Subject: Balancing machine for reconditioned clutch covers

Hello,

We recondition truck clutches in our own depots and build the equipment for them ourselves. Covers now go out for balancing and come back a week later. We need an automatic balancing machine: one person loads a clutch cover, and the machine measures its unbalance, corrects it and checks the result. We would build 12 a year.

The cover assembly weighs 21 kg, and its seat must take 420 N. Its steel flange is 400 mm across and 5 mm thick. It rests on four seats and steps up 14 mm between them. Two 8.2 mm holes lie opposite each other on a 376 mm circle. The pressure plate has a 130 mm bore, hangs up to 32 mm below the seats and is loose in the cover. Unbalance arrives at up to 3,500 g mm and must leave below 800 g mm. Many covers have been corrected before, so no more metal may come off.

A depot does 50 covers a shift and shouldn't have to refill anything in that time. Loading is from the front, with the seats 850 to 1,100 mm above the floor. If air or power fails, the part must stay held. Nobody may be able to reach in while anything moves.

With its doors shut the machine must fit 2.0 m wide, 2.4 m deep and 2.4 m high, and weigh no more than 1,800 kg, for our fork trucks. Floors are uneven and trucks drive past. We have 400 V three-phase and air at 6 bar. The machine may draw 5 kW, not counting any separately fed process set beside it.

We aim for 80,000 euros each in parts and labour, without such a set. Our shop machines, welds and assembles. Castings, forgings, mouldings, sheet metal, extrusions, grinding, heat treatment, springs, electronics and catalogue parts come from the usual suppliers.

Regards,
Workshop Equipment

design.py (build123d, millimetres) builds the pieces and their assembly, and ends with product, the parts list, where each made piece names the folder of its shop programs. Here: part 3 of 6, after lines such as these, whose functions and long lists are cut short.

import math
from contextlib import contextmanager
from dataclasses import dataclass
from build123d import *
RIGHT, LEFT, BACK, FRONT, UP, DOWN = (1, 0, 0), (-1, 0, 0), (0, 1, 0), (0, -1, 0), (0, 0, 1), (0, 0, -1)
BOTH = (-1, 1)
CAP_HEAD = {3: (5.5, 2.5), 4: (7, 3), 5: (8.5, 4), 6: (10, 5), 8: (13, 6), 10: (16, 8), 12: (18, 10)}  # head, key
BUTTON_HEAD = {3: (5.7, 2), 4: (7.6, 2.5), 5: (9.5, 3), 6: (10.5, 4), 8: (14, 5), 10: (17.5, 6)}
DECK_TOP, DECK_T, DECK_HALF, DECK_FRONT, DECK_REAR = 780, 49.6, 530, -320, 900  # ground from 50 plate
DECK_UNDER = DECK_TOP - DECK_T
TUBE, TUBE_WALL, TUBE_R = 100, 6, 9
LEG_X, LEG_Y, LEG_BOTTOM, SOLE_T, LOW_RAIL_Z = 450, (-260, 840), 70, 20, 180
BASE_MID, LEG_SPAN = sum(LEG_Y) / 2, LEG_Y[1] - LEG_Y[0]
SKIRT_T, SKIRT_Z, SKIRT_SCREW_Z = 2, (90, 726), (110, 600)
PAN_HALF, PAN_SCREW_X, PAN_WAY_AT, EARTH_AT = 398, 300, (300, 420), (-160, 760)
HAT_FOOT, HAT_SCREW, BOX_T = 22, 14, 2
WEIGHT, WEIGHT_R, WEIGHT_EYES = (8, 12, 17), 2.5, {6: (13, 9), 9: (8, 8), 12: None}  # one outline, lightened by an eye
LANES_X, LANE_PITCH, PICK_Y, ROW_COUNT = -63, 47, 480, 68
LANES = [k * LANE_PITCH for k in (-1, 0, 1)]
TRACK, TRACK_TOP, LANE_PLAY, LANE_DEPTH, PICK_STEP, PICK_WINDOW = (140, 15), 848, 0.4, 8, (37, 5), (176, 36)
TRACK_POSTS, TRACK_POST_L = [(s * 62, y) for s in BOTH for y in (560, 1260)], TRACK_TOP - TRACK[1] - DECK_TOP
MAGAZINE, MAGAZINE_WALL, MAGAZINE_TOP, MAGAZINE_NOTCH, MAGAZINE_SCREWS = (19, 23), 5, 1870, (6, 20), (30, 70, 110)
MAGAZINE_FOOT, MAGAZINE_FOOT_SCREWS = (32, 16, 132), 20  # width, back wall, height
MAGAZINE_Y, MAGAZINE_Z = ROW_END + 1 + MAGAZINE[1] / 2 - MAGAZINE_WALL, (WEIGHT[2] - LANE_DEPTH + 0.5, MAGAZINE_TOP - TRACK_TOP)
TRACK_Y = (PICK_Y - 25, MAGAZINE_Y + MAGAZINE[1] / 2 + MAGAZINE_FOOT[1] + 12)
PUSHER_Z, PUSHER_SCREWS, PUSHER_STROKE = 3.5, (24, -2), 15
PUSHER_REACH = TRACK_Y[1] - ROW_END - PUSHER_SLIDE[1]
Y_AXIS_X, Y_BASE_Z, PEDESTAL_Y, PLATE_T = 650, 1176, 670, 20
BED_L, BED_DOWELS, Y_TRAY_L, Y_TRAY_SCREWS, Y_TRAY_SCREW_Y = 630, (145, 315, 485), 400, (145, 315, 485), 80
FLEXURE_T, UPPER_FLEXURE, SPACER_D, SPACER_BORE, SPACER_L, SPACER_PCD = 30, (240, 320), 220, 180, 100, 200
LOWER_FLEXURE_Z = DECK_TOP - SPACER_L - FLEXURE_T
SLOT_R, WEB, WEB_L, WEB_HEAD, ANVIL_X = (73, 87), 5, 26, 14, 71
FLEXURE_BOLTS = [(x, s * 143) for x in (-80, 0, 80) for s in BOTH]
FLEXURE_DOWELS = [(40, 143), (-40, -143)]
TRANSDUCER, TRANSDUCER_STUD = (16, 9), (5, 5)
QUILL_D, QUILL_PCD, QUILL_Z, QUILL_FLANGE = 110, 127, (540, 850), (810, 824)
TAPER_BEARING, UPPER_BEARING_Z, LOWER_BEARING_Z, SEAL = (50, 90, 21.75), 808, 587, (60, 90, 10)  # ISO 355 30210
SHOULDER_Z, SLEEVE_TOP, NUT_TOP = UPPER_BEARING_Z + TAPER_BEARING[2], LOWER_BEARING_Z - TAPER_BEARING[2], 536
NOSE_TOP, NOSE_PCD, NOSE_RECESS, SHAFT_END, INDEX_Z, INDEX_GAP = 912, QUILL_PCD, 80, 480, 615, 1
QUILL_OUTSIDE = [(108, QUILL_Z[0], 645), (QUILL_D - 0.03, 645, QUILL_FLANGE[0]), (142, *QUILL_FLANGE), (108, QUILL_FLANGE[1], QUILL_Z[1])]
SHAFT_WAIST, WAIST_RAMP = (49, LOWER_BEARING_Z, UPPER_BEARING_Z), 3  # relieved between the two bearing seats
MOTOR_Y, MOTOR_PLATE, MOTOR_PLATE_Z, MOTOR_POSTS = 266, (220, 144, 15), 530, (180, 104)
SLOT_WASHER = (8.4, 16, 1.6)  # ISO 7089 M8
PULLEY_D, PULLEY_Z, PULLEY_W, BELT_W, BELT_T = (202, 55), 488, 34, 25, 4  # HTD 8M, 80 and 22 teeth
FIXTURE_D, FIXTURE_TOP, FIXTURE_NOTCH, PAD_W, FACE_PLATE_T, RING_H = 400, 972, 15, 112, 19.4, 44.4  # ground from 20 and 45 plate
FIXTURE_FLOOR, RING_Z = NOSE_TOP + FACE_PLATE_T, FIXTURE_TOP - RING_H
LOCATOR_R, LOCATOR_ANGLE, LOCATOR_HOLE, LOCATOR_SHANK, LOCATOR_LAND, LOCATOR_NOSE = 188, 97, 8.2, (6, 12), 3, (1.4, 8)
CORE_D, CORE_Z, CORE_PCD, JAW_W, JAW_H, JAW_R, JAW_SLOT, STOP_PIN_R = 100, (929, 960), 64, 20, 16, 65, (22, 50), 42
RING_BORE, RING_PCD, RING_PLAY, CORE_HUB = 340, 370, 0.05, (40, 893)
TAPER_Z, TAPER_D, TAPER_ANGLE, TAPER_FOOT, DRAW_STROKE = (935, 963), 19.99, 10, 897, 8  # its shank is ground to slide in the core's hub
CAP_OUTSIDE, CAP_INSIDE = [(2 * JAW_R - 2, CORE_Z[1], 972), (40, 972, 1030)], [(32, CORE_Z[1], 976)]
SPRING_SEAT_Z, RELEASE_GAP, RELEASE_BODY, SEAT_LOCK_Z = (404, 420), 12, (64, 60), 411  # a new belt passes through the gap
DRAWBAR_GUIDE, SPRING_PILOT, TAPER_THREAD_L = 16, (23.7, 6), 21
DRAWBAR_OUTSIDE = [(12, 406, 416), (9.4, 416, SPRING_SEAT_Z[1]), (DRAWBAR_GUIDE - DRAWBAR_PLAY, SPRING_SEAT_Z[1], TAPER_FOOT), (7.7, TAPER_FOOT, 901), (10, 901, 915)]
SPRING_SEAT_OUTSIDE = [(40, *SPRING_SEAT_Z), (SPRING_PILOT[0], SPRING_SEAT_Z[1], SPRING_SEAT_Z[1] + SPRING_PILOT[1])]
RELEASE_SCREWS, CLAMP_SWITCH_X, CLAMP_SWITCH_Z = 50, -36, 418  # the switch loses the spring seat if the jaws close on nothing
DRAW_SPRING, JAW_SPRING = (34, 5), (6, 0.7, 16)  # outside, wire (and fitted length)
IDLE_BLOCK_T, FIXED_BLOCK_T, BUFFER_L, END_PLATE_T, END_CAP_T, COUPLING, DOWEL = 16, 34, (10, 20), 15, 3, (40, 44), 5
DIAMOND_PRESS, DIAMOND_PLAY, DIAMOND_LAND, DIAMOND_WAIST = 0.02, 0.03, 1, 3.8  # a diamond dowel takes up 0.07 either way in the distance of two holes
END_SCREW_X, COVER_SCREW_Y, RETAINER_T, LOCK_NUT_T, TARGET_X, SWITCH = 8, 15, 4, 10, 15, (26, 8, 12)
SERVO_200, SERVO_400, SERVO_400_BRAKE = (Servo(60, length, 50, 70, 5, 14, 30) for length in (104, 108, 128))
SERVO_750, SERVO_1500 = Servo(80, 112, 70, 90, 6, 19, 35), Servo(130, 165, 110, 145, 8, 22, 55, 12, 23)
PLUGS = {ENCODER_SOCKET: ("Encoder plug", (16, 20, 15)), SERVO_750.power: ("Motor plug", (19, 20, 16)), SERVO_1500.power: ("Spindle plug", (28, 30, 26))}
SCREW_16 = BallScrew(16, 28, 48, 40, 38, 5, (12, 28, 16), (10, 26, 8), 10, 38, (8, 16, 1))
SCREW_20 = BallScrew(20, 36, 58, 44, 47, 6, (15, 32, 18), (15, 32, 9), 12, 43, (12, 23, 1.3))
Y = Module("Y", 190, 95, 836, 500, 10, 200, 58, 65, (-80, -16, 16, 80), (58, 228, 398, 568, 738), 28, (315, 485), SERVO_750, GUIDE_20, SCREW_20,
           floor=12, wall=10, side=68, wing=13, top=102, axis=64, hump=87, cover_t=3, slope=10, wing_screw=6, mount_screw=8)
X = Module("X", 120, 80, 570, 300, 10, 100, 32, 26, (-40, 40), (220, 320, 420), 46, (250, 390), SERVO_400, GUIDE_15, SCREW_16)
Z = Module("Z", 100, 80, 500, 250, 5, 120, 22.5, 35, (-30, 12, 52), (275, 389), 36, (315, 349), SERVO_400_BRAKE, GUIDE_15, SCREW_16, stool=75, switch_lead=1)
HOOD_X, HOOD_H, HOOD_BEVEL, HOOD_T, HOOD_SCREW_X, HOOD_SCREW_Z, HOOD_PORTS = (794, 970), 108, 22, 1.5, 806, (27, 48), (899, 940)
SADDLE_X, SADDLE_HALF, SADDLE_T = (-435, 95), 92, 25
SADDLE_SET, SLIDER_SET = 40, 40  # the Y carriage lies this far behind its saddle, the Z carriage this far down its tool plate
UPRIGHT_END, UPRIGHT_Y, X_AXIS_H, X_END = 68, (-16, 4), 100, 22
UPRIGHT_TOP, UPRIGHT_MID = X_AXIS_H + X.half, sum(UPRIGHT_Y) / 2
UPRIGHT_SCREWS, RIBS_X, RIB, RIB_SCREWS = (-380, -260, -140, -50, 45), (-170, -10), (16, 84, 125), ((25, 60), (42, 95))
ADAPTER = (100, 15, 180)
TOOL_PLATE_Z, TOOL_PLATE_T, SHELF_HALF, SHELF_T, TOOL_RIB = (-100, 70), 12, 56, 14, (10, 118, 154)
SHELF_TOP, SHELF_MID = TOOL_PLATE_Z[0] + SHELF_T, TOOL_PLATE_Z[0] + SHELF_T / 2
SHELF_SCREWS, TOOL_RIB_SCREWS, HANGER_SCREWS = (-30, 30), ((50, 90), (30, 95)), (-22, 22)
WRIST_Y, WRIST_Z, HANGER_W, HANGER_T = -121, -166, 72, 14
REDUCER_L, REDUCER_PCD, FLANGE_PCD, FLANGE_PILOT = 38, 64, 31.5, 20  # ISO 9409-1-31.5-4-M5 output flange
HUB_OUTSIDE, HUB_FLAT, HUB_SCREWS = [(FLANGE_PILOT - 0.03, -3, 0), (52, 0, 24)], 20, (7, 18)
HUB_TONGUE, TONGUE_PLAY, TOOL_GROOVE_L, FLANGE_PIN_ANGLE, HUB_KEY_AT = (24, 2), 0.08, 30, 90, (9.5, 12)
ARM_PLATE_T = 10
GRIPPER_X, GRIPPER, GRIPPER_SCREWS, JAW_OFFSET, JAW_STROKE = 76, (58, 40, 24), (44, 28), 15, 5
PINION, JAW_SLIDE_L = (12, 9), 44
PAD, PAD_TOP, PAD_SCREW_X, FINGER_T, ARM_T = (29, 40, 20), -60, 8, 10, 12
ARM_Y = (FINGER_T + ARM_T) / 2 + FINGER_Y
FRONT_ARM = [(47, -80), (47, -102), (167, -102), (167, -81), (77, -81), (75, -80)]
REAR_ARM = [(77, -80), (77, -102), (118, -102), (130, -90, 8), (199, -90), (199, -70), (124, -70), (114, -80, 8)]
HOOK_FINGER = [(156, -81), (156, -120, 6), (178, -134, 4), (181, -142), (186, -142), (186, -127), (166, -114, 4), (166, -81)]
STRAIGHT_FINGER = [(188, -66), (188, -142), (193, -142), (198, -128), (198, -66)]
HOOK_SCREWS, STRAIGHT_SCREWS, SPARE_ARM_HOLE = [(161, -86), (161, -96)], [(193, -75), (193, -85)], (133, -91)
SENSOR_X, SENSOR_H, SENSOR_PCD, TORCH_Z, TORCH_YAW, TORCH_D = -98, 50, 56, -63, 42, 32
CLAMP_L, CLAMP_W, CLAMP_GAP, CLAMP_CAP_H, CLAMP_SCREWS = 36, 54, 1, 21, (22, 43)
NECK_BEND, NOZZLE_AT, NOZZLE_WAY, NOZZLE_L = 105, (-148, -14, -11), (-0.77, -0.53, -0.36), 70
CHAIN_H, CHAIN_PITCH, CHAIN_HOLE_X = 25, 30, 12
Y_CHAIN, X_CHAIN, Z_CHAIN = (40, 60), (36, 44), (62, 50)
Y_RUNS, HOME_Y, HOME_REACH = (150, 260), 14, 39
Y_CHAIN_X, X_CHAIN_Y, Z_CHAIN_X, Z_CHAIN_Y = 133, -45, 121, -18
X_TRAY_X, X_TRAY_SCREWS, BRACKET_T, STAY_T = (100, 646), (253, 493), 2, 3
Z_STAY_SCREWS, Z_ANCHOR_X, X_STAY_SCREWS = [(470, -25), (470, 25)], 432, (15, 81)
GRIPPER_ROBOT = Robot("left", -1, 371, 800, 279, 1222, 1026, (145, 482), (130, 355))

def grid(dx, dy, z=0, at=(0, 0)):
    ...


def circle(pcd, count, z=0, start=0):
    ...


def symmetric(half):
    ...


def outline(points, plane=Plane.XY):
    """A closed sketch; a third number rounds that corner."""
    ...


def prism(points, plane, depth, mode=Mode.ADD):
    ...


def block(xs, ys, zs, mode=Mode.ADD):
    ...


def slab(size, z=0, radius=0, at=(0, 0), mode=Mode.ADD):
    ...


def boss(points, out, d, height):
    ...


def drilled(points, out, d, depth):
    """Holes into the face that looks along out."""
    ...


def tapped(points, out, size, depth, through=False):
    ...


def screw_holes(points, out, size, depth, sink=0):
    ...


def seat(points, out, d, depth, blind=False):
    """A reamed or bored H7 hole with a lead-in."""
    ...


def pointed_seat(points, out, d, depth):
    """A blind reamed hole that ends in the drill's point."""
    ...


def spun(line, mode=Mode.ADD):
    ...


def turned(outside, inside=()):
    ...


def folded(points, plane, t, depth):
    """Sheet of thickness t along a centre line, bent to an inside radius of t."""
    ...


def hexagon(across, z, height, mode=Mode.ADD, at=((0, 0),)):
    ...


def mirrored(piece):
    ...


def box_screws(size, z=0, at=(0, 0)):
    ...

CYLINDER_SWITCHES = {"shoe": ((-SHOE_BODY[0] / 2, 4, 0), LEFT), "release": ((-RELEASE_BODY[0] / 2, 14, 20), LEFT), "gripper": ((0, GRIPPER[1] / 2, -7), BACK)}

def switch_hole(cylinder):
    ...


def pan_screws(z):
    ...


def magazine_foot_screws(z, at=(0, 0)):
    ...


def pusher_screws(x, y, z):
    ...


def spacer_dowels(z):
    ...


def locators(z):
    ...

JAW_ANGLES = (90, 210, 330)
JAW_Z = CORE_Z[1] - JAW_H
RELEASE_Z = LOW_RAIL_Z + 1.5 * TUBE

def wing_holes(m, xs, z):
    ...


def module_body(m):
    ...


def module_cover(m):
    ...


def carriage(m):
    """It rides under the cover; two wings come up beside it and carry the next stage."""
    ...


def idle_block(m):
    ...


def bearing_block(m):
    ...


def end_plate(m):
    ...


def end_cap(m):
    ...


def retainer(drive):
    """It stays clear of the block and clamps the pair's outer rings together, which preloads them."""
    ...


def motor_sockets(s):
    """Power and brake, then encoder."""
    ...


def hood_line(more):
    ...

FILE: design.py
def make_motor_hood():
    with BuildPart() as hood:
        folded(hood_line(HOOD_T / 2), Plane.YZ.offset(HOOD_X[0]), HOOD_T, HOOD_X[1] - HOOD_X[0])
        drilled([(x, Y.width, 36) for x in HOOD_PORTS], BACK, 28, 2 * Y.width)
        screw_holes([(HOOD_SCREW_X, Y.width, z) for z in HOOD_SCREW_Z], BACK, 4, 2 * Y.width)
    return hood.part


def make_hood_end():
    with BuildPart() as end:
        prism([(*p, 2 * HOOD_T) if p[1] else p for p in hood_line(HOOD_T)], Plane.YZ, HOOD_T)
        with BuildSketch(Plane.YZ):
            for count, z in ((2, HOOD_H - 7), (3, HOOD_H - 16)):
                with Locations((0, z)), GridLocations(43, 0, count, 1):
                    SlotOverall(35, 3)
        extrude(amount=HOOD_T, mode=Mode.SUBTRACT)
    return end.part


def make_y_body():
    return module_body(Y)


def make_y_cover():
    return module_cover(Y)


def make_y_carriage():
    return carriage(Y)


def make_y_idle_block():
    return idle_block(Y)


def make_y_bearing_block():
    return bearing_block(Y)


def make_y_end_plate():
    return end_plate(Y)


def make_y_end_cap():
    return end_cap(Y)


def make_x_body():
    return module_body(X)


def make_x_cover():
    return module_cover(X)


def make_x_carriage():
    return carriage(X)


def make_x_idle_block():
    return idle_block(X)


def make_x_bearing_block():
    return bearing_block(X)


def make_x_end_plate():
    return end_plate(X)


def make_x_end_cap():
    return end_cap(X)


def make_z_body():
    return module_body(Z)


def make_z_cover():
    return module_cover(Z)


def make_z_carriage():
    return carriage(Z)


def make_z_idle_block():
    return idle_block(Z)


def make_z_bearing_block():
    return bearing_block(Z)


def make_z_end_plate():
    return end_plate(Z)


def make_z_end_cap():
    return end_cap(Z)


def make_retainer_20():
    return retainer(SCREW_20)


def make_retainer_16():
    return retainer(SCREW_16)


# ---------------------------------------------------------------- links between the modules

def on_saddle(xs, z):
    """The Y carriage's holes, seen in the saddle."""
    return [(y, x + SADDLE_SET, z) for x, y, _ in wing_holes(Y, xs, 0)]


def on_slider(xs, y):
    """The Z carriage's holes, seen in the tool plate."""
    return [(x, y, z - SLIDER_SET) for z, x, _ in wing_holes(Z, xs, 0)]


def on_upright(xs, ys):
    return [(X_END + x - Y_AXIS_X, UPRIGHT_Y[0], X_AXIS_H + y) for x in xs for y in ys]


def saddle_screws(z):
    return [(x, UPRIGHT_MID, z) for x in UPRIGHT_SCREWS] + [(x, UPRIGHT_Y[1] + y, z) for x in RIBS_X for y in RIB_SCREWS[0]]


def rib_screws(y):
    return [(x, y, SADDLE_T + z) for x in RIBS_X for z in RIB_SCREWS[1]]


Y_STAY_SCREWS = [(82, -10), (82, 10)]


def make_right_saddle():
    with BuildPart() as saddle:
        slab((SADDLE_X[1] - SADDLE_X[0], 2 * SADDLE_HALF + SADDLE_SET, SADDLE_T), radius=3, at=(sum(SADDLE_X) / 2, SADDLE_SET / 2))
        screw_holes(on_saddle(Y.wing_screws, SADDLE_T), UP, Y.wing_screw, SADDLE_T, 11)
        seat(on_saddle([0], SADDLE_T)[1:], UP, DOWEL, SADDLE_T)
        seat(on_saddle([0], 0)[:1], DOWN, DOWEL, 10, blind=True)
        screw_holes(saddle_screws(0), DOWN, 8, SADDLE_T, 9)
        tapped([(*p, SADDLE_T) for p in Y_STAY_SCREWS], UP, 5, 12)
    return saddle.part


def make_left_saddle():
    return mirrored(make_right_saddle())


def make_right_upright():
    t = UPRIGHT_Y[1] - UPRIGHT_Y[0]
    with BuildPart() as upright:
        block((SADDLE_X[0], UPRIGHT_END), UPRIGHT_Y, (SADDLE_T, UPRIGHT_TOP))
        tapped([(x, UPRIGHT_MID, SADDLE_T) for x in UPRIGHT_SCREWS], DOWN, 8, 17)
        screw_holes(rib_screws(UPRIGHT_Y[0]), FRONT, 8, t, 9)
        tapped(on_upright(X.mount_x, (-X.mount_y, X.mount_y)), FRONT, X.mount_screw, 13)
        seat(on_upright(X.dowel_x, [0]), FRONT, DOWEL, 8, blind=True)
        tapped([(x - Y_AXIS_X, UPRIGHT_MID, UPRIGHT_TOP) for x in X_TRAY_SCREWS], UP, 5, 12)
    return upright.part


def make_left_upright():
    return mirrored(make_right_upright())


def gusset(size, screws, screw, depth, land):
    t, foot, height = size
    with BuildPart() as rib:
        prism([(0, 0), (foot, 0), (foot, land[0]), (land[1], height), (0, height)], Plane.YZ.offset(-t / 2), t)
        tapped([(0, y, 0) for y in screws[0]], DOWN, screw, depth)
        tapped([(0, 0, z) for z in screws[1]], FRONT, screw, depth)
    return rib.part


def make_saddle_rib():
    return gusset(RIB, RIB_SCREWS, 8, 17, (15, 15))


def make_tool_rib():
    return gusset(TOOL_RIB, TOOL_RIB_SCREWS, 5, 12, (3, 3))


def on_adapter(xs, ys):
    """The Z body's holes; turned half round, the adapter carries it 40 higher."""
    rise = GRIPPER_ROBOT.z_bottom - (Y_BASE_Z + Y.top + X_AXIS_H)
    return [(y, -ADAPTER[1], x + rise) for x in xs for y in ys]


def make_z_adapter():
    width, t, height = ADAPTER
    with BuildPart() as plate:
        block((-width / 2, width / 2), (-t, 0), (-height / 2, height / 2))
        screw_holes([(x, -t, z) for x, z, _ in wing_holes(X, X.wing_screws, 0)], FRONT, X.wing_screw, t, 6)
        seat([(x, 0, z) for x, z, _ in wing_holes(X, [0], 0)], BACK, DOWEL, t)
        tapped(on_adapter(Z.mount_x, (-Z.mount_y, Z.mount_y)), FRONT, Z.mount_screw, t, through=True)
        seat(on_adapter(Z.dowel_x, [0]), FRONT, DOWEL, 8, blind=True)
        tapped([(i * X_STAY_SCREWS[0], -t, j * X_STAY_SCREWS[1]) for i in BOTH for j in BOTH], FRONT, 5, t, through=True)
    return plate.part


SLIDER_STAY_Z = (22, 36)


def tool_plate_screws(y):
    return [(x, y, SHELF_MID) for x in SHELF_SCREWS] + [(0, y, SHELF_TOP + z) for z in TOOL_RIB_SCREWS[1]]


def make_tool_plate():
    t = TOOL_PLATE_T
    with BuildPart() as plate:
        block((-Z.half, Z.half), (-t, 0), TOOL_PLATE_Z)
        screw_holes(on_slider(Z.wing_screws, -t), FRONT, Z.wing_screw, t)
        seat(on_slider([0], 0), BACK, DOWEL, t)
        screw_holes(tool_plate_screws(0), BACK, 5, t, 5.5)
        for s in BOTH:
            tapped([(s * Z.half, -t / 2, z) for z in SLIDER_STAY_Z], (s, 0, 0), 4, 10)
    return plate.part


def make_shelf():
    with BuildPart() as shelf:
        block((-SHELF_HALF, SHELF_HALF), (WRIST_Y - HANGER_W / 2, -TOOL_PLATE_T), (TOOL_PLATE_Z[0], SHELF_TOP))
        tapped([(x, -TOOL_PLATE_T, SHELF_MID) for x in SHELF_SCREWS], BACK, 5, 12)
        screw_holes([(0, -TOOL_PLATE_T - y, TOOL_PLATE_Z[0]) for y in TOOL_RIB_SCREWS[0]], DOWN, 5, SHELF_T, 7.5)
        tapped([(-SHELF_HALF, WRIST_Y + y, SHELF_MID) for y in HANGER_SCREWS], LEFT, 6, 15)
        seat([(-SHELF_HALF, WRIST_Y, SHELF_MID)], LEFT, DOWEL, 8, blind=True)
    return shelf.part


def make_hanger():
    """The wrist motor is bolted to one face and its reducer to the other, both centred in one bore."""
    half, top, t = HANGER_W / 2, SHELF_TOP - WRIST_Z, HANGER_T / 2
    with BuildPart() as hanger:
        prism(symmetric([(half, -half, 8), (half, top)]), Plane.XY.offset(-t), HANGER_T)
        for s in BOTH:
            seat([(0, 0, s * t)], (0, 0, s), SERVO_200.pilot, HANGER_T)
        tapped(circle(SERVO_200.circle, 4, t, 45), UP, SERVO_200.screw, HANGER_T, through=True)
        tapped(circle(REDUCER_PCD, 4, t), UP, 4, HANGER_T, through=True)
        screw_holes([(y, SHELF_MID - WRIST_Z, t) for y in HANGER_SCREWS], UP, 6, HANGER_T, 6.5)
        seat([(0, SHELF_MID - WRIST_Z, -t)], DOWN, DOWEL, HANGER_T)
        tapped([(s * HOME_Y, -half, 0) for s in BOTH], FRONT, 3, 8.5)
    return hanger.part


# ---------------------------------------------------------------- wrists and tools

def make_reducer_case():
    with BuildPart() as case:
        turned([(SERVO_200.pilot - 0.03, -4, 0), (HANGER_W, 0, 6), (56, 6, 19), (54, 19, 20), (56, 20, 30)])
        spun([(12.05, -4), (12.05, 18), (24.05, 18), (24.05, 26), (20.05, 26), (20.05, 30)], Mode.SUBTRACT)
        screw_holes(circle(REDUCER_PCD, 4, 6), UP, 4, 6)
        drilled([(HUB_KEY_AT[0], 28, HUB_KEY_AT[1])], BACK, 7, 27)  # the key reaches the clamp hub from behind
    return case.part


def make_reducer_input():
    with BuildPart() as sun:
        turned([(24, -4, 17.5)], [(SERVO_200.shaft, -4, 17.5)])
        block((0, 12), (-0.5, 0.5), (4, 17.5), Mode.SUBTRACT)  # the slit, and the screw that shuts it
        drilled([(HUB_KEY_AT[0], 12, HUB_KEY_AT[1])], BACK, 3, 9)
    return sun.part


def make_reducer_flange():
    with BuildPart() as flange:
        turned([(48, 18.05, 25.95), (40, 25.95, 30.5), (52, 30.5, REDUCER_L)], [(FLANGE_PILOT, REDUCER_L - 4, REDUCER_L)])
        drilled(circle(FLANGE_PCD, 4, REDUCER_L, 45), UP, 5, 10)
        seat(circle(FLANGE_PCD, 1, REDUCER_L, FLANGE_PIN_ANGLE), UP, DOWEL, 6)
    return flange.part


def make_home_bracket():
    with BuildPart() as bracket:
        slab((HOME_REACH + 4, 12, BRACKET_T), radius=2, at=(HOME_REACH / 2 + 2, 0))
        slab((HANGER_T, 2 * HOME_Y + 10, BRACKET_T), radius=2)
        screw_holes(grid(0, 2 * HOME_Y, BRACKET_T) + [(HOME_REACH, 0, BRACKET_T)], UP, 3, BRACKET_T)
    return bracket.part


def make_wrist_hub():
    """Pilot and pin locate it on the flange; its tongue lies in the groove of the tool's plate."""
    (d, _, length), top = HUB_OUTSIDE[-1], HUB_FLAT + HUB_TONGUE[1]
    with BuildPart() as hub:
        turned(HUB_OUTSIDE)
        block((top, d), (-d, d), (0, length), Mode.SUBTRACT)
        for s in BOTH:
            block((HUB_FLAT - 0.2, d), (s * (HUB_TONGUE[0] - TONGUE_PLAY) / 2, s * d), (0, length), Mode.SUBTRACT)
        screw_holes(circle(FLANGE_PCD, 4, length, 45), UP, 5, length, 6)
        pointed_seat(circle(FLANGE_PCD, 1, 0, FLANGE_PIN_ANGLE), DOWN, DOWEL, 7)
        tapped([(top, 0, z) for z in HUB_SCREWS], RIGHT, 5, 14)
        tapped([(-d / 2, 0, HUB_SCREWS[0])], LEFT, 5, 13)  # for the home switch's dog
    return hub.part


def tool_groove(z):
    slab((2 * TOOL_GROOVE_L, *HUB_TONGUE), z, 4.5, mode=Mode.SUBTRACT)

def make_gripper_plate():
    with BuildPart() as plate:
        end = GRIPPER_X + GRIPPER[0] / 2
        slab((end - 1, GRIPPER[1], ARM_PLATE_T), -HUB_FLAT - ARM_PLATE_T, 3, ((end + 1) / 2, 0))
        tool_groove(-HUB_FLAT - HUB_TONGUE[1])
        screw_holes([(x, 0, -HUB_FLAT) for x in HUB_SCREWS], UP, 5, ARM_PLATE_T)
        screw_holes(grid(*GRIPPER_SCREWS, -HUB_FLAT, (GRIPPER_X, 0)), UP, 4, ARM_PLATE_T)
        drilled(grid(16, 0, -HUB_FLAT, (GRIPPER_X, 0)), UP, 7, ARM_PLATE_T)  # for the throttle block's air stems
    return plate.part


def make_throttle_block():
    with BuildPart() as part:
        slab((*GRIPPER[:2], 12), radius=3)
        boss(grid(16, 0, 12), UP, 10, 12)
        boss(grid(16, 0), DOWN, 6, ARM_PLATE_T)
        drilled(grid(16, 0, 24), UP, 4, 24 + ARM_PLATE_T)
        screw_holes(grid(*GRIPPER_SCREWS, 12), UP, 4, 12, 4)
    return part.part


def jaw_track(play, side=1):
    """The two jaws' slides lie side by side on balls, with the pinion between their racks."""
    rack = PINION[0] / 2 + 0.2 - play
    return [(side * y, z) for y, z in ((rack, -24 - play), (13 + play, -24 - play), (13 + play, -20 - play), (16 + play, -20 - play), (16 + play, -14 + play), (rack, -14 + play))]


def make_gripper_body():
    with BuildPart() as body:
        slab(GRIPPER, -GRIPPER[2], 2)
        reach = JAW_SLIDE_L / 2 + JAW_STROKE
        prism(jaw_track(0.05), Plane.YZ.offset(-reach), JAW_SLIDE_L + JAW_STROKE, Mode.SUBTRACT)
        prism(jaw_track(0.05, -1), Plane.YZ.offset(-JAW_SLIDE_L / 2), JAW_SLIDE_L + JAW_STROKE, Mode.SUBTRACT)
        drilled([(0, 0, -GRIPPER[2])], DOWN, PINION[0] + 0.6, PINION[1] + 0.1)
        drilled(grid(*GRIPPER_SCREWS) + grid(16, 0), UP, 4, 9)
        switch_hole("gripper")
    return body.part


def make_gripper_pinion():
    with BuildPart() as pinion:
        boss([(0, 0, -GRIPPER[2])], UP, *PINION)
    return pinion.part


def make_gripper_jaw():
    with BuildPart() as jaw:
        prism(jaw_track(0), Plane.YZ.offset(JAW_OFFSET - JAW_SLIDE_L / 2), JAW_SLIDE_L)
        block((-5, 5), (7, 13), (-25, -23))
        slab((PAD[0], 30, 5.5), -30)
        drilled(grid(2 * PAD_SCREW_X, 0, -30, (0, 8)), DOWN, 4, 5.5)
    return jaw.part


def make_insulating_pad():
    with BuildPart() as pad:
        slab(PAD, -PAD[2], 1.5)
        screw_holes(grid(2 * PAD_SCREW_X, 0, -PAD[2], (0, 8)), DOWN, 4, PAD[2], 9)
        tapped(grid(2 * PAD_SCREW_X, 0, -PAD[2], (0, -ARM_Y)), DOWN, 4, 14)
    return pad.part


def finger_arm(shape, side, finger_screws):
    near = side * ARM_Y + ARM_T / 2
    with BuildPart() as arm:
        prism(shape, Plane.XZ.offset(-near), ARM_T)
        screw_holes(grid(2 * PAD_SCREW_X, 0, shape[1][1], (GRIPPER_X + side * JAW_OFFSET, side * ARM_Y)), DOWN, 4, shape[0][1] - shape[1][1], 4.5)
        screw_holes([(x, near, z) for x, z in finger_screws], BACK, 4, ARM_T)
    return arm.part


def finger(shape, screws):
    with BuildPart() as part:
        prism(shape, Plane.XZ.offset(-FINGER_T / 2), FINGER_T)
        tapped([(x, FINGER_T / 2, z) for x, z in screws], BACK, 4, FINGER_T, through=True)
    return part.part


def make_front_arm():
    return finger_arm(FRONT_ARM, -1, [*HOOK_SCREWS, SPARE_ARM_HOLE])


def make_rear_arm():
    return finger_arm(REAR_ARM, 1, STRAIGHT_SCREWS)


def make_hook_finger():
    return finger(HOOK_FINGER, HOOK_SCREWS)


def make_straight_finger():
    return finger(STRAIGHT_FINGER, STRAIGHT_SCREWS)


def make_torch_plate():
    top = HUB_FLAT + ARM_PLATE_T
    with BuildPart() as plate:
        with BuildSketch(Plane.XY.offset(HUB_FLAT)):
            with Locations((SENSOR_X, 0)):
                Circle(40)
            x, y, _ = circle(80, 1, start=76)[0]
            Polygon((-1, -18), (-1, 18), (SENSOR_X + x, y), (SENSOR_X, 0), (SENSOR_X + x, -y), align=None)
        extrude(amount=ARM_PLATE_T)
        tool_groove(HUB_FLAT)
        screw_holes([(-x, 0, top) for x in HUB_SCREWS], UP, 5, ARM_PLATE_T)
        screw_holes([(SENSOR_X + x, y, z) for x, y, z in circle(SENSOR_PCD, 4, top, 45)], UP, 5, ARM_PLATE_T, 5.5)
    return plate.part


HOLDER_H = HUB_FLAT - SENSOR_H - TORCH_Z


def make_collision_sensor():
    with BuildPart() as sensor:
        spun([(28, -SENSOR_H), (33, 5 - SENSOR_H), (33, -24), (31, -24), (31, -21), (38, -19), (38, 0)])
        drilled(circle(SENSOR_PCD, 4, 0, 45), UP, 5, 10)
        drilled(circle(20, 2, -SENSOR_H, TORCH_YAW), DOWN, 5, 11)
    return sensor.part


def clamp_half(height):
    """Half of the split clamp; the screws draw the gap shut on the torch."""
    block((-CLAMP_L / 2, CLAMP_L / 2), (-CLAMP_W / 2, CLAMP_W / 2), (CLAMP_GAP / 2, height))
    drilled([(CLAMP_L / 2, 0, 0)], RIGHT, TORCH_D, CLAMP_L)


def make_torch_holder():
    with BuildPart() as holder:
        clamp_half(HOLDER_H)
        screw_holes(grid(20, 0), DOWN, 5, HOLDER_H, HOLDER_H - 8)
        tapped(grid(*CLAMP_SCREWS, CLAMP_GAP / 2), DOWN, 4, 12)
    return holder.part


def make_torch_clamp():
    with BuildPart() as cap:
        clamp_half(CLAMP_CAP_H)
        screw_holes(grid(*CLAMP_SCREWS, CLAMP_CAP_H), UP, 4, CLAMP_CAP_H, 10)
    return cap.part


def make_torch_body():
    with BuildPart() as torch:
        revolve(outline([(40, 0), (40, TORCH_D / 2), (-42, TORCH_D / 2), (-56, 9), (-56, 0)]), Axis.X)
        with BuildLine() as neck:
            Line((-50, 0, 0), (-NECK_BEND, 0, 0))
            Spline((-NECK_BEND, 0, 0), NOZZLE_AT, tangents=(LEFT, NOZZLE_WAY))
        with BuildSketch(Plane.YZ.offset(-50)):
            Circle(8)
        sweep(path=neck.line)
    return torch.part


def make_torch_sleeve():
    with BuildPart() as sleeve:
        revolve(outline([(40, 0), (40, 19), (60, 19), (64, 22), (104, 22, 6), (110, 12), (110, 0)]), Axis.X)
    return sleeve.part


def make_torch_nozzle():
    with BuildPart() as nozzle:
        spun([(9, 0), (11.5, 4), (11.5, NOZZLE_L - 18), (9.5, NOZZLE_L)])
        drilled([(0, 0, NOZZLE_L)], UP, 16, 30)
        boss([(0, 0, NOZZLE_L - 30)], UP, 6, 28)  # contact tip
    return nozzle.part


# ---------------------------------------------------------------- energy chains and their brackets

def chain(size, runs):
    """From its moving end along +x, down round the bend and back."""
    (width, radius), (first, second), half = size, runs, CHAIN_H / 2
    joints = [Location((x, 0)) for x in range(int(first), 35, -CHAIN_PITCH)]
    joints += [Location((first + radius * math.sin(math.radians(a)), radius * (math.cos(math.radians(a)) - 1)), -a) for a in range(36, 180, 36)]
    joints += [Location((first - x, -2 * radius), 180) for x in range(0, int(second) - 10, CHAIN_PITCH)]

    def edge(r):
        bend = [(first + r * math.sin(math.radians(a)), r * math.cos(math.radians(a)) - radius) for a in range(0, 181, 36)]
        return [(0, r - radius), *bend, (first - second, -r - radius)]

    band = edge(radius + half) + edge(radius - half)[::-1]
    with BuildPart() as part:
        with BuildSketch(Plane.XZ.offset(-width / 2)):  # cross bars
            with Locations(*joints), Locations((0, half - 1.5), (0, 0.5 - half)):
                Rectangle(14, 4)
            add(outline(band), mode=Mode.INTERSECT)
        extrude(amount=width, dir=FRONT)
        for y in (-width / 2, width / 2 - 5):
            with BuildSketch(Plane.XZ.offset(y)):
                add(outline(band))
                with Locations(*joints):
                    Circle(2.5, mode=Mode.SUBTRACT)
            extrude(amount=5, dir=FRONT)
        for s in BOTH:
            block((0, 2 * CHAIN_HOLE_X), (s * width / 2, s * (width / 2 - 10)), (-half, half))
        drilled(grid(0, width - 10, half, (CHAIN_HOLE_X, 0)), UP, 4, CHAIN_H)
    return part.part


def chain_anchor(size):
    with BuildPart() as anchor:
        slab((2 * CHAIN_HOLE_X, size[0] + 22, 12), radius=2)
        slab((2 * CHAIN_HOLE_X, size[0] + 1, 12), z=1.5, mode=Mode.SUBTRACT)
        screw_holes(grid(0, size[0] + 12, 12), UP, 4, 12)
    return anchor.part


def make_y_tray():
    """It ends just outside the chain's anchor, clear of the enclosure's wall."""
    t, inner, outer = STAY_T, Y_TRAY_SCREW_Y - 12, Y_CHAIN_X + 32
    with BuildPart() as tray:
        slab((Y_TRAY_L, outer - inner, t), -t, radius=4, at=(BED_L / 2, (inner + outer) / 2))
        screw_holes([(x, Y_TRAY_SCREW_Y, 0) for x in Y_TRAY_SCREWS], UP, 5, t)
        screw_holes(grid(0, Y_CHAIN[0] + 12, 0, (BED_L / 2, Y_CHAIN_X)), UP, 4, t)
        drilled(grid(Y_TRAY_L - 80, 34, 0, (BED_L / 2, Y_CHAIN_X)), UP, 8, t)  # for the conduit's tie
    return tray.part


def make_y_stay():
    with BuildPart() as stay:
        slab((84, 56, STAY_T), radius=4, at=(115, 0))
        screw_holes([(*p, STAY_T) for p in Y_STAY_SCREWS], UP, 5, STAY_T)
        screw_holes(grid(Y_CHAIN[0] - 10, 2 * CHAIN_HOLE_X, STAY_T, (Y_CHAIN_X, 0)), UP, 4, STAY_T)
    return stay.part


def make_x_tray():
    t, length, middle = BRACKET_T, X_TRAY_X[1] - X_TRAY_X[0], sum(X_TRAY_X) / 2
    with BuildPart() as tray:
        folded([(X_CHAIN_Y - 30, t / 2), (UPRIGHT_MID + 14, t / 2), (UPRIGHT_MID + 14, 16)], Plane.YZ.offset(-length / 2), t, length)
        screw_holes([(x - middle, UPRIGHT_MID, t) for x in X_TRAY_SCREWS], UP, 5, t)
        screw_holes(grid(length - 2 * CHAIN_HOLE_X, X_CHAIN[0] + 12, t, (0, X_CHAIN_Y)), UP, 4, t)
    return tray.part


X_STAY_Y = X_CHAIN_Y - UPRIGHT_Y[0] + X.top
X_STAY_Z = X.half + BRACKET_T + 2 + CHAIN_H + 2 * X_CHAIN[1]


def make_x_stay():
    t = BRACKET_T
    with BuildPart() as stay:
        folded([(t / 2, X_STAY_SCREWS[1] - 9), (t / 2, X_STAY_Z + t / 2), (X_STAY_Y + 24, X_STAY_Z + t / 2)], Plane.YZ.offset(-30), t, 60)
        screw_holes([(s * X_STAY_SCREWS[0], t, X_STAY_SCREWS[1]) for s in BOTH], BACK, 5, t)
        screw_holes(grid(60 - 2 * CHAIN_HOLE_X, X_CHAIN[0] - 10, X_STAY_Z + t, (0, X_STAY_Y)), UP, 4, t)
    return stay.part


def make_z_stay():
    outer, inner = Z_CHAIN_X + 44, Z_CHAIN_X - 44
    with BuildPart() as stay:
        prism([(452, -38, 3), (488, -38, 3), (488, outer, 3), (Z_ANCHOR_X - 14, outer, 3), (Z_ANCHOR_X - 14, inner, 3), (452, Z.half, 3)], Plane.XY.offset(-STAY_T / 2), STAY_T)
        screw_holes([(*p, STAY_T / 2) for p in Z_STAY_SCREWS], UP, 5, STAY_T)
        screw_holes(grid(0, Z_CHAIN[0] + 12, STAY_T / 2, (Z_ANCHOR_X, Z_CHAIN_X)), UP, 4, STAY_T)
        drilled([(x, outer - 18, STAY_T / 2) for x in (452, 470)], UP, 8, STAY_T)  # for cable ties
    return stay.part


def make_slider_stay():
    t, half = BRACKET_T, sum(SLIDER_STAY_Z) / 2
    with BuildPart() as stay:
        folded([(Z.half + t / 2, 0), (Z.half + t / 2, Z_CHAIN_Y + t / 2), (Z_CHAIN_X + 32, Z_CHAIN_Y + t / 2)], Plane.XY.offset(-half), t, 2 * half)
        screw_holes([(Z.half + t, -TOOL_PLATE_T / 2, z - half) for z in SLIDER_STAY_Z], RIGHT, 4, t)
        screw_holes([(Z_CHAIN_X + i * (Z_CHAIN[0] / 2 - 5), Z_CHAIN_Y, z) for i in BOTH for z in (-16, 0, 16)], FRONT, 4, t)
    return stay.part


# ---------------------------------------------------------------- standard parts

def shank(size, length):
    tip = min(0.12 * size, 0.6)
    return [(size / 2 - tip, -length), (size / 2, tip - length), (size / 2, 0)]


def make_cap_screw(size, length):
    head, key = CAP_HEAD[size]
    with BuildPart() as screw:
        spun(shank(size, length) + [(head / 2, 0), (head / 2, 0.9 * size), (head / 2 - 0.1 * size, size)])
        hexagon(key, 0.45 * size, size, Mode.SUBTRACT)
    return screw.part


def make_button_screw(size, length):
    head, key = BUTTON_HEAD[size]
    with BuildPart() as screw:
        with BuildSketch(Plane.XZ):
            with BuildLine():
                rim, crown = (head / 2, 0.08 * size), (0.62 * key, 0.55 * size)
                Polyline(crown, (0, crown[1]), (0, -length), *shank(size, length), (head / 2, 0), rim)
                RadiusArc(crown, rim, 0.62 * head)
            make_face()
        revolve(axis=Axis.Z)
        hexagon(key, 0.22 * size, size, Mode.SUBTRACT)
    return screw.part


def make_dowel(size, length):
    with BuildPart() as pin:
        turned([(size, 0, length)])
    return pin.part


def make_diamond_dowel(length):
    """A round shank, and a head that is relieved along x: its two lands only clock the piece."""
    shank, land, waist = length / 2 - 1, DIAMOND_LAND / 2, DIAMOND_WAIST / 2
    with BuildPart() as pin:
        turned([(DOWEL + DIAMOND_PRESS, 0, shank), (DOWEL - DIAMOND_PLAY, shank, length)])
        for s in BOTH:
            relief = [(s * land, DOWEL / 2), (s * waist, 0), (s * land, -DOWEL / 2), (s * DOWEL, -DOWEL / 2), (s * DOWEL, DOWEL / 2)]
            prism(relief, Plane.XY.offset(shank), length - shank, Mode.SUBTRACT)
    return pin.part


def make_set_screw(size, length):
    with BuildPart() as screw:
        spun(shank(size, length))
        hexagon(size / 2, -0.78 * size, size, Mode.SUBTRACT)
    return screw.part


def hex_nut(size, across, height, collar=None):
    with BuildPart() as nut:
        hexagon(across, 0, height)
        if collar:
            boss([(0, 0, collar[1])], UP, collar[0], collar[2] - collar[1])
        drilled([(0, 0, -size)], DOWN, size, 3 * size)
    return nut.part


# ---------------------------------------------------------------- putting it together

PLACES, BODIES, JOINS, STEPS = {}, {"frame": []}, [], [[]]
JOINTS, COUPLES, DRIVES, STOPS, FOLLOWERS, SPRINGS, TOOLS, LEADS = [], [], [], [], [], [], [], {}
HERE = Location()
# The strokes are the modules' own. Towards their ends the tools can meet the fixture, the pedestals or each other; the controller's limits keep them apart


def place(origin, z=UP, x=None):
    return Plane(origin, x_dir=x, z_dir=z).location


def join(how, first, *others):
    JOINS.extend([first, other, how] for other in others)


class Bench:
    """Fits copies to one body, in the coordinates of one sub-assembly, and notes the order."""

    def __init__(self, body, frame=HERE):
        self.body, self.frame = body, frame

    def at(self, where=HERE, body=None):
        return Bench(body or self.body, self.frame * where)

    def point(self, p=(0, 0, 0)):
        return [round(v, 3) for v in (self.frame * Pos(*p)).position]

    def way(self, v):
        return [round(c, 5) for c in (self.frame * Pos(*v)).position - self.frame.position]

    def copy(self, piece, at=HERE):
        PLACES.setdefault(piece, []).append(self.frame * at)
        BODIES.setdefault(self.body, []).append(f"{piece}-{len(PLACES[piece])}")
        return BODIES[self.body][-1]

    def step(self, names, way=None, travel=120, **more):
        if isinstance(way, list):
            more["path"] = [self.way(move) for move in way]
        elif way:
            more.update({"from": self.way(way), "travel": travel})
        STEPS[-1].append({"put": names, **more})
        return names

    def put(self, piece, at=HERE, way=None, travel=120, **more):
        return self.step([self.copy(piece, at)], way, travel, **more)[0]

    def several(self, piece, points, out, travel=40):
        return self.step([self.copy(piece, place(p, out)) for p in points], out, travel)

    def screws(self, size, length, points, out=UP, kind="Cap screw"):
        """All screws on the spindle, the modules and the tools go in with threadlocker, which is not listed as a join"""
        return self.several(f"{kind} M{size}x{length}", points, out, length + 5)

    def buttons(self, size, length, points, out=UP):
        return self.screws(size, length, points, out, "Button screw")

    def dowels(self, size, length, points, out, into, travel=0):
        pins = self.several(f"Dowel {size}x{length}", points, out, travel or length + 10)
        for pin in pins:
            join("press", pin, into)  # m6 in H7, driven in with retaining compound; drawn size on size
        return pins

    def diamond_dowel(self, length, at, toward, out, into):
        """Its relieved sides look toward the dowel or pilot that locates the piece; its shank is pressed in, p6 in H7."""
        join("press", self.put(f"Diamond dowel {DOWEL}x{length}", place(at, out, Vector(*toward) - Vector(*at)), out, length + 10), into)

    def dowel_pair(self, points, out, into):
        """A round dowel locates the next piece and a diamond one clocks it."""
        self.dowels(DOWEL, 16, points[:1], out, into)
        self.diamond_dowel(16, points[1], points[0], out, into)

    @contextmanager
    def aside(self, name, way=None, travel=120):
        STEPS.append([])
        yield
        steps = STEPS.pop()
        STEPS[-1].append({"group": name, "steps": steps})
        self.step([f"@{name}"], way, travel)

    def weld_nuts(self, sheet, points, out):
        join("weld", sheet, *self.several("Weld nut M4", points, out, 8))

    def joint(self, name, kind, moves, at, axis, **more):
        JOINTS.append({"name": name, "type": kind, "on": self.body, "moves": moves.body, "at": self.point(at), "axis": self.way(axis), **more})

    def via(self, at, way):
        return [self.body, self.point(at), self.way(way)]


def fit_motor(bench, rotor_body, piece, s, name, hub=None, screw=None):
    """The bench stands on the motor's flange, with z along its shaft."""
    shaft = bench.at(body=rotor_body)
    with bench.aside(f"{name} servo", DOWN, s.shaft_l + 40):
        parts = bench.step([bench.copy(piece), shaft.copy(f"{piece} rotor")])
        if hub:  # clamped to the motor on the bench; the key reaches its other screw in place
            join("clamp", shaft.put(*hub, UP, 40), screw, parts[1])
    bench.several(f"Cap screw M{s.screw}x{20 if s.screw < 8 else 25}", circle(s.circle, 4, -s.flange, 45), DOWN, s.length + 20)
    away = Vector(-1 if bench.point()[0] > 0 else 1, 1, -1)  # leads leave to the middle, the back or downward
    for lead, (z, d) in zip(("power", "encoder"), motor_sockets(s)):
        kind, (_, length, height) = PLUGS[d]
        socket = bench.at(place((s.frame / 2, 0, z), RIGHT, DOWN if away.dot(Vector(*bench.way(BACK))) > 0 else UP))
        join("press", socket.put(kind, way=UP, travel=12), parts[0])  # plugged on and locked by its own screws
        LEADS[f"{name} {lead}"] = socket.via((0, length / 2 + 10, height / 2), FRONT)
    return parts


def fit_cylinder_switch(bench, cylinder, lead_way):
    switch = bench.at(place(*CYLINDER_SWITCHES[cylinder], lead_way))
    switch.put("Cylinder switch", way=UP, travel=15)
    switch.screws(3, 10, [(0, 0, SWITCH[1] - 3)])
    LEADS[f"{cylinder} switch"] = switch.via((8, 0, 4), LEFT)


def fit_base():
    b = Bench("frame")
    corners = [(LEG_X, LEG_Y[1]), (-LEG_X, LEG_Y[1]), (-LEG_X, LEG_Y[0]), (LEG_X, LEG_Y[0])]
    with b.aside("base"):  # MAG welded upside down on its deck
        deck = b.put("Deck", Pos(0, 0, DECK_UNDER))
        legs = b.step([b.copy("Leg", Pos(*p) * Rot(0, 0, 90 * k)) for k, p in enumerate(corners)], DOWN)
        join("weld", deck, *legs)
        sides = b.step([b.copy("Side rail", Pos(s * LEG_X, BASE_MID, LOW_RAIL_Z) * Rot(0, 0, 90)) for s in BOTH], DOWN, 200)
        join("weld", sides[0], legs[1], legs[2])
        join("weld", sides[1], legs[0], legs[3])
        for y, pair in zip(LEG_Y, (legs[2:], legs[:2])):
            join("weld", b.put("Cross rail", Pos(0, y, LOW_RAIL_Z), DOWN, 200), *pair)
        join("weld", b.put("Cylinder beam", Pos(0, 0, LOW_RAIL_Z + TUBE), RIGHT, 1100), *sides)
        for leg, p in zip(legs, corners):
            join("weld", b.put("Sole", Pos(*p, LEG_BOTTOM - SOLE_T), DOWN), leg)
        under = b.at(Pos(0, 0, LOW_RAIL_Z - TUBE / 2 - SKIRT_T))
        pan = under.put("Belly pan", way=FRONT, travel=1300)
        under.buttons(5, 10, pan_screws(0), DOWN)
        join("snap", under.put("Thin grommet", Pos(*PAN_WAY_AT, SKIRT_T), UP, 20), pan)
        b.put("Earth lug", place((*EARTH_AT, DECK_UNDER), DOWN, LEFT), DOWN, 40)
        b.buttons(6, 12, [(*EARTH_AT, DECK_UNDER - 1)], DOWN)
        for k, p in enumerate(corners):
            with b.aside(f"foot {k + 1}", DOWN):
                b.put("Levelling foot", Pos(*p))
                b.put("Thin nut M16", Pos(*p, LEG_BOTTOM - SOLE_T - 8), UP)
    return deck


def fit_spindle(deck):
    b, spindle, rotor_, piston = Bench("frame"), Bench("spindle"), Bench("spindle motor rotor"), Bench("release piston")
    cylinder = b.step([b.copy("Release cylinder", Pos(0, 0, RELEASE_Z)), piston.copy("Release piston", Pos(0, 0, RELEASE_Z))], UP, 500)
    fit_cylinder_switch(b.at(Pos(0, 0, RELEASE_Z)), "release", BACK)
    lid, eye = b.at(Pos(0, 0, RELEASE_Z + RELEASE_BODY[1])), b.at(place((CLAMP_SWITCH_X, 0, CLAMP_SWITCH_Z), LEFT))
    with lid.aside("clamp switch", UP, 40):
        lid.put("Switch bracket")
        with eye.aside("clamp switch and nut", UP, 60):
            b.put("Index switch", place((-SPRING_SEAT_OUTSIDE[0][0] / 2 - INDEX_GAP, 0, CLAMP_SWITCH_Z), LEFT))
            eye.put("Thin nut M12x1", Pos(0, 0, BRACKET_T), UP, 40)
        eye.put("Thin nut M12x1", Rot(180, 0, 0), DOWN, 20)
    lid.screws(6, 70, [(x, y, BRACKET_T * (x < 0)) for x, y, _ in grid(RELEASE_SCREWS, RELEASE_SCREWS)])
    with b.aside("suspension", UP, 200):  # dowelled, so that the two bores stay in line as they were ground
        spacer = b.put("Spacer", Pos(0, 0, DECK_TOP - SPACER_L))
        b.put("Upper flexure", Pos(0, 0, DECK_TOP), UP)
        b.dowels(8, 40, spacer_dowels(DECK_TOP - 11), UP, spacer)
        b.screws(8, 45, circle(SPACER_PCD, 4, DECK_TOP + FLEXURE_T, 45))
        b.put("Lower flexure", Pos(0, 0, LOWER_FLEXURE_Z), DOWN)
        b.dowels(8, 40, spacer_dowels(DECK_TOP - SPACER_L + 11), DOWN, spacer)
        b.screws(8, 45, circle(SPACER_PCD, 4, LOWER_FLEXURE_Z, 45), DOWN)
    b.dowels(10, 40, [(*p, DECK_TOP - 19) for p in FLEXURE_DOWELS], UP, deck)
    b.screws(12, 50, [(*p, DECK_TOP + FLEXURE_T) for p in FLEXURE_BOLTS])
    with b.aside("cartridge", UP, 400):
        tube = b.put("Spindle tube")
        upper, lower = Pos(0, 0, UPPER_BEARING_Z), place((0, 0, LOWER_BEARING_Z), DOWN)
        cups = [b.put("Bearing cup", upper, UP), b.put("Bearing cup", lower, DOWN)]
        with spindle.aside("shaft", UP, 400):  # the upper cone is warmed and dropped onto its seat
            shaft = spindle.put("Spindle shaft")
            join("press", spindle.put("Guide bush", way=DOWN), shaft)
            cones = [spindle.put("Bearing cone", upper, DOWN, 400)]
        join("press", b.put("Shaft seal", Pos(0, 0, QUILL_Z[1] - 2 - SEAL[2]), UP), tube)
        join("press", spindle.put("Spindle nose", way=UP), shaft)  # shrunk on
        cones.append(spindle.put("Bearing cone", lower, DOWN))
        spindle.put("Sleeve", way=DOWN)
        join("press", b.put("Shaft seal", place((0, 0, QUILL_Z[0] + 2 + SEAL[2]), DOWN), DOWN), tube)
        spindle.put("Spindle nut", Pos(0, 0, NUT_TOP), DOWN)
        for cup, cone in zip(cups, cones):  # the nut preloads the pair through the sleeve
            join("press", cup, tube)
            join("press", cone, shaft)
    for x, y, z in circle(QUILL_PCD, 6, QUILL_FLANGE[1], 30):  # the key reaches them through the holes in the nose
        b.put("Cap screw M6x25", Pos(x, y, z), [(0, 0, 30), (2 * x, 2 * y, 0), (0, 0, 100)])
    b.several("Set screw M8x16", [(-QUILL_OUTSIDE[1][0] / 2 - 16, 0, LOWER_FLEXURE_Z + FLEXURE_T / 2)], LEFT, 70)
    with b.aside("index switch", LEFT, 60):
        b.put("Index switch", place((-SHAFT_WAIST[0] / 2 - INDEX_GAP, 0, INDEX_Z), LEFT))
        b.put("Thin nut M12x1", place((-QUILL_OUTSIDE[0][0] / 2, 0, INDEX_Z), LEFT), LEFT, 40)
    for name, z, edge, way in (("upper", DECK_TOP, UPPER_FLEXURE[0] / 2, UP), ("lower", LOWER_FLEXURE_Z, SPACER_D / 2, DOWN)):
        line = b.at(place((ANVIL_X, 0, z + FLEXURE_T / 2), RIGHT))
        b.step([line.copy("Transducer")], [(TRANSDUCER_STUD[1] + 0.8, 0, 0), (0, 0, 50 * way[2]), (150, 0, 0)])
        with line.aside(f"{name} preload screw", UP, 60):
            line.put("Cap screw M12x50", Pos(0, 0, TRANSDUCER[1] + 50))
            line.put("Thin nut M12", Pos(0, 0, edge - ANVIL_X), DOWN)
    wheel = spindle.put("Spindle pulley", Pos(0, 0, PULLEY_Z), [(0, 0, -50), (600, 0, 0)])
    b.several("Motor post", grid(*MOTOR_POSTS, DECK_UNDER, (0, MOTOR_Y)), DOWN)
    with b.aside("spindle drive", [(0, 0, -200), (700, 0, 0)]):
        b.put("Motor plate", Pos(0, MOTOR_Y, MOTOR_PLATE_Z))
        motor = fit_motor(b.at(place((0, MOTOR_Y, MOTOR_PLATE_Z + MOTOR_PLATE[2]), DOWN, BACK)), rotor_.body, "Spindle motor", SERVO_1500, "spindle")
        pinion = rotor_.put("Motor pulley", Pos(0, MOTOR_Y, PULLEY_Z), DOWN)
    b.several("Washer M8", grid(*MOTOR_POSTS, MOTOR_PLATE_Z, (0, MOTOR_Y)), DOWN)
    b.screws(8, 30, grid(*MOTOR_POSTS, MOTOR_PLATE_Z - SLOT_WASHER[2], (0, MOTOR_Y)), DOWN)
    belt = b.put("Belt", Pos(0, 0, PULLEY_Z + (PULLEY_W - BELT_W) / 2), in_place="wound")  # laid on slack, then tensioned in the motor plate's slots
    join("clamp", wheel, shaft)  # taper bushes
    join("clamp", pinion, motor[1])
    b.joint("spindle", "hinge", spindle, (0, 0, NOSE_TOP), UP)
    b.joint("spindle motor", "hinge", rotor_, (0, MOTOR_Y, MOTOR_PLATE_Z), UP)
    b.joint("release", "slide", piston, (0, 0, RELEASE_Z), UP, range=[0, RELEASE_GAP + DRAW_STROKE])
    COUPLES.append({"follows": "spindle motor", "drive": "spindle", "between": [pinion, wheel], "belt": belt})
    DRIVES.append({"joint": "spindle", "by": motor, "rated": 25, "peak": 70, "speed": 3600})
    DRIVES.append({"joint": "release", "by": cylinder, "rated": 900, "peak": 1100, "speed": 50})


def fit_fixture():
    s, draw = Bench("spindle"), Bench("drawbar")
    with s.aside("fixture", UP):
        s.put("Face plate")
        fixture = s.put("Fixture ring", way=UP)
        s.buttons(10, 40, circle(RING_PCD, 4, NOSE_TOP), DOWN)
        for pin, at in zip(("Locating pin", "Diamond pin"), locators(FIXTURE_TOP)):  # on the bench, so that no press force goes through the spindle's bearings
            join("press", s.put(pin, Pos(*at) * Rot(0, 0, LOCATOR_ANGLE), UP, 30), fixture)  # down to its shoulder
    s.dowels(8, 20, circle(NOSE_PCD, 2, NOSE_TOP - 11), UP, "Spindle nose-1", 40)
    s.buttons(10, 40, circle(NOSE_PCD, 6, FIXTURE_FLOOR, 30))
    core = s.put("Core", way=UP)
    s.dowels(8, 20, circle(2 * STOP_PIN_R, 3, JAW_Z - 7, JAW_ANGLES[0]), UP, core)
    jaws = [Bench(f"clamp jaw {k + 1}", Rot(0, 0, a) * Pos(0, 0, JAW_Z)) for k, a in enumerate(JAW_ANGLES)]
    for jaw in jaws:
        ends = [(x, 0, JAW_SPRING[0] / 2) for x in (JAW_SLOT[0], JAW_SLOT[0] + JAW_SPRING[2])]
        FOLLOWERS.append({"joint": jaw.body, "between": [jaw.put("Clamp jaw", way=UP), "Taper-1"], "toward": -1})
        guide = jaw.at(body=s.body)
        SPRINGS.append({"copy": guide.put("Jaw spring", place(ends[0], RIGHT), UP), "from": [s.body, jaw.point(ends[1])], "to": [jaw.body, jaw.point(ends[0])]})
        guide.joint(jaw.body, "slide", jaw, (JAW_R / 2, 0, 0), RIGHT, range=[-2, 0])
    from_below = [(0, 0, -SPRING_PILOT[1] - 1), (600, 0, 0)]
    spring = s.put("Draw spring", Pos(0, 0, SPRING_SEAT_Z[1]), from_below)
    collar = draw.put("Spring seat", way=from_below)
    with s.aside("drawbar", UP, 600):
        draw.put("Drawbar")
        draw.put("Taper", way=UP)
    draw.several("Set screw M6x12", [(DRAWBAR_OUTSIDE[0][0] / 2 + 12, 0, SEAT_LOCK_Z)], RIGHT, 600)
    s.put("Core cap", way=UP)
    s.screws(8, 60, circle(CORE_PCD, 3, CAP_OUTSIDE[0][2], 30))
    s.joint("drawbar", "slide", draw, (0, 0, TAPER_Z[0]), UP, range=[0, DRAW_STROKE])
    FOLLOWERS.insert(0, {"joint": "drawbar", "between": [collar, "Release piston-1"], "toward": -1})
    SPRINGS.append({"copy": spring, "from": [s.body, [0, 0, SHAFT_END]], "to": [draw.body, [0, 0, SPRING_SEAT_Z[1]]]})


def fit_box(b, name, piece, size, grommets=(), nuts=()):
    with b.aside(name, UP):  # TIG welded corners
        shell = b.put(piece)
        if nuts:
            b.weld_nuts(shell, nuts, DOWN)
        for s in BOTH:
            join("weld", b.put(f"{piece} end", place((0, s * (size[1] / 2 - BOX_T), 0), (0, s, 0), (-s, 0, 0)), (0, s, 0)), shell)
        for at, out in grommets:
            join("snap", b.put("Thin grommet", place(at, out), out, 20), shell)
    b.buttons(5, 10, box_screws(size, BOX_T))


def fit_weight_supply():
    b, half = Bench("frame", Pos(LANES_X, 0, TRACK_TOP - TRACK[1] / 2)), TRACK[1] / 2
    b.several("Track post", [(*p, -half - TRACK_POST_L) for p in TRACK_POSTS], UP)
    with b.aside("weight supply", UP):
        track = b.put("Weight track")
        for x, grams in zip(LANES, WEIGHT_EYES):
            for piece in (f"Weight {grams} g", "Weight row"):
                join("rests", b.put(piece, Pos(x, PICK_Y, half - LANE_DEPTH), UP), track)
            foot = b.at(Pos(x, MAGAZINE_Y, half))
            foot.put("Magazine foot", way=UP)
            foot.screws(5, 25, magazine_foot_screws(-TRACK[1]), DOWN)
            foot.put("Magazine", way=FRONT)
            foot.screws(4, 20, [(0, MAGAZINE[1] / 2 + MAGAZINE_FOOT[1], z) for z in MAGAZINE_SCREWS], BACK)
            case = b.at(Pos(x, TRACK_Y[1], PUSHER_Z))
            rod = case.at(body=f"pusher {grams} g")
            with case.aside(rod.body, BACK):  # the slide is screwed onto the rod with thread lock
                cylinder = case.step([case.copy("Pusher cylinder"), rod.copy("Pusher rod")])
                rod.put("Pusher slide", Pos(0, -PUSHER_REACH), FRONT, 20)
            case.screws(4, 12, pusher_screws(0, 4, 0), BACK)  # tightened with the slide drawn back and lying on the lane's floor
            case.joint(rod.body, "slide", rod, (0, 0, 0), BACK, range=[0, PUSHER_STROKE])
            DRIVES.append({"joint": rod.body, "by": cylinder, "rated": 30, "peak": 40, "speed": 100})
    b.screws(5, 25, [(*p, half) for p in TRACK_POSTS])
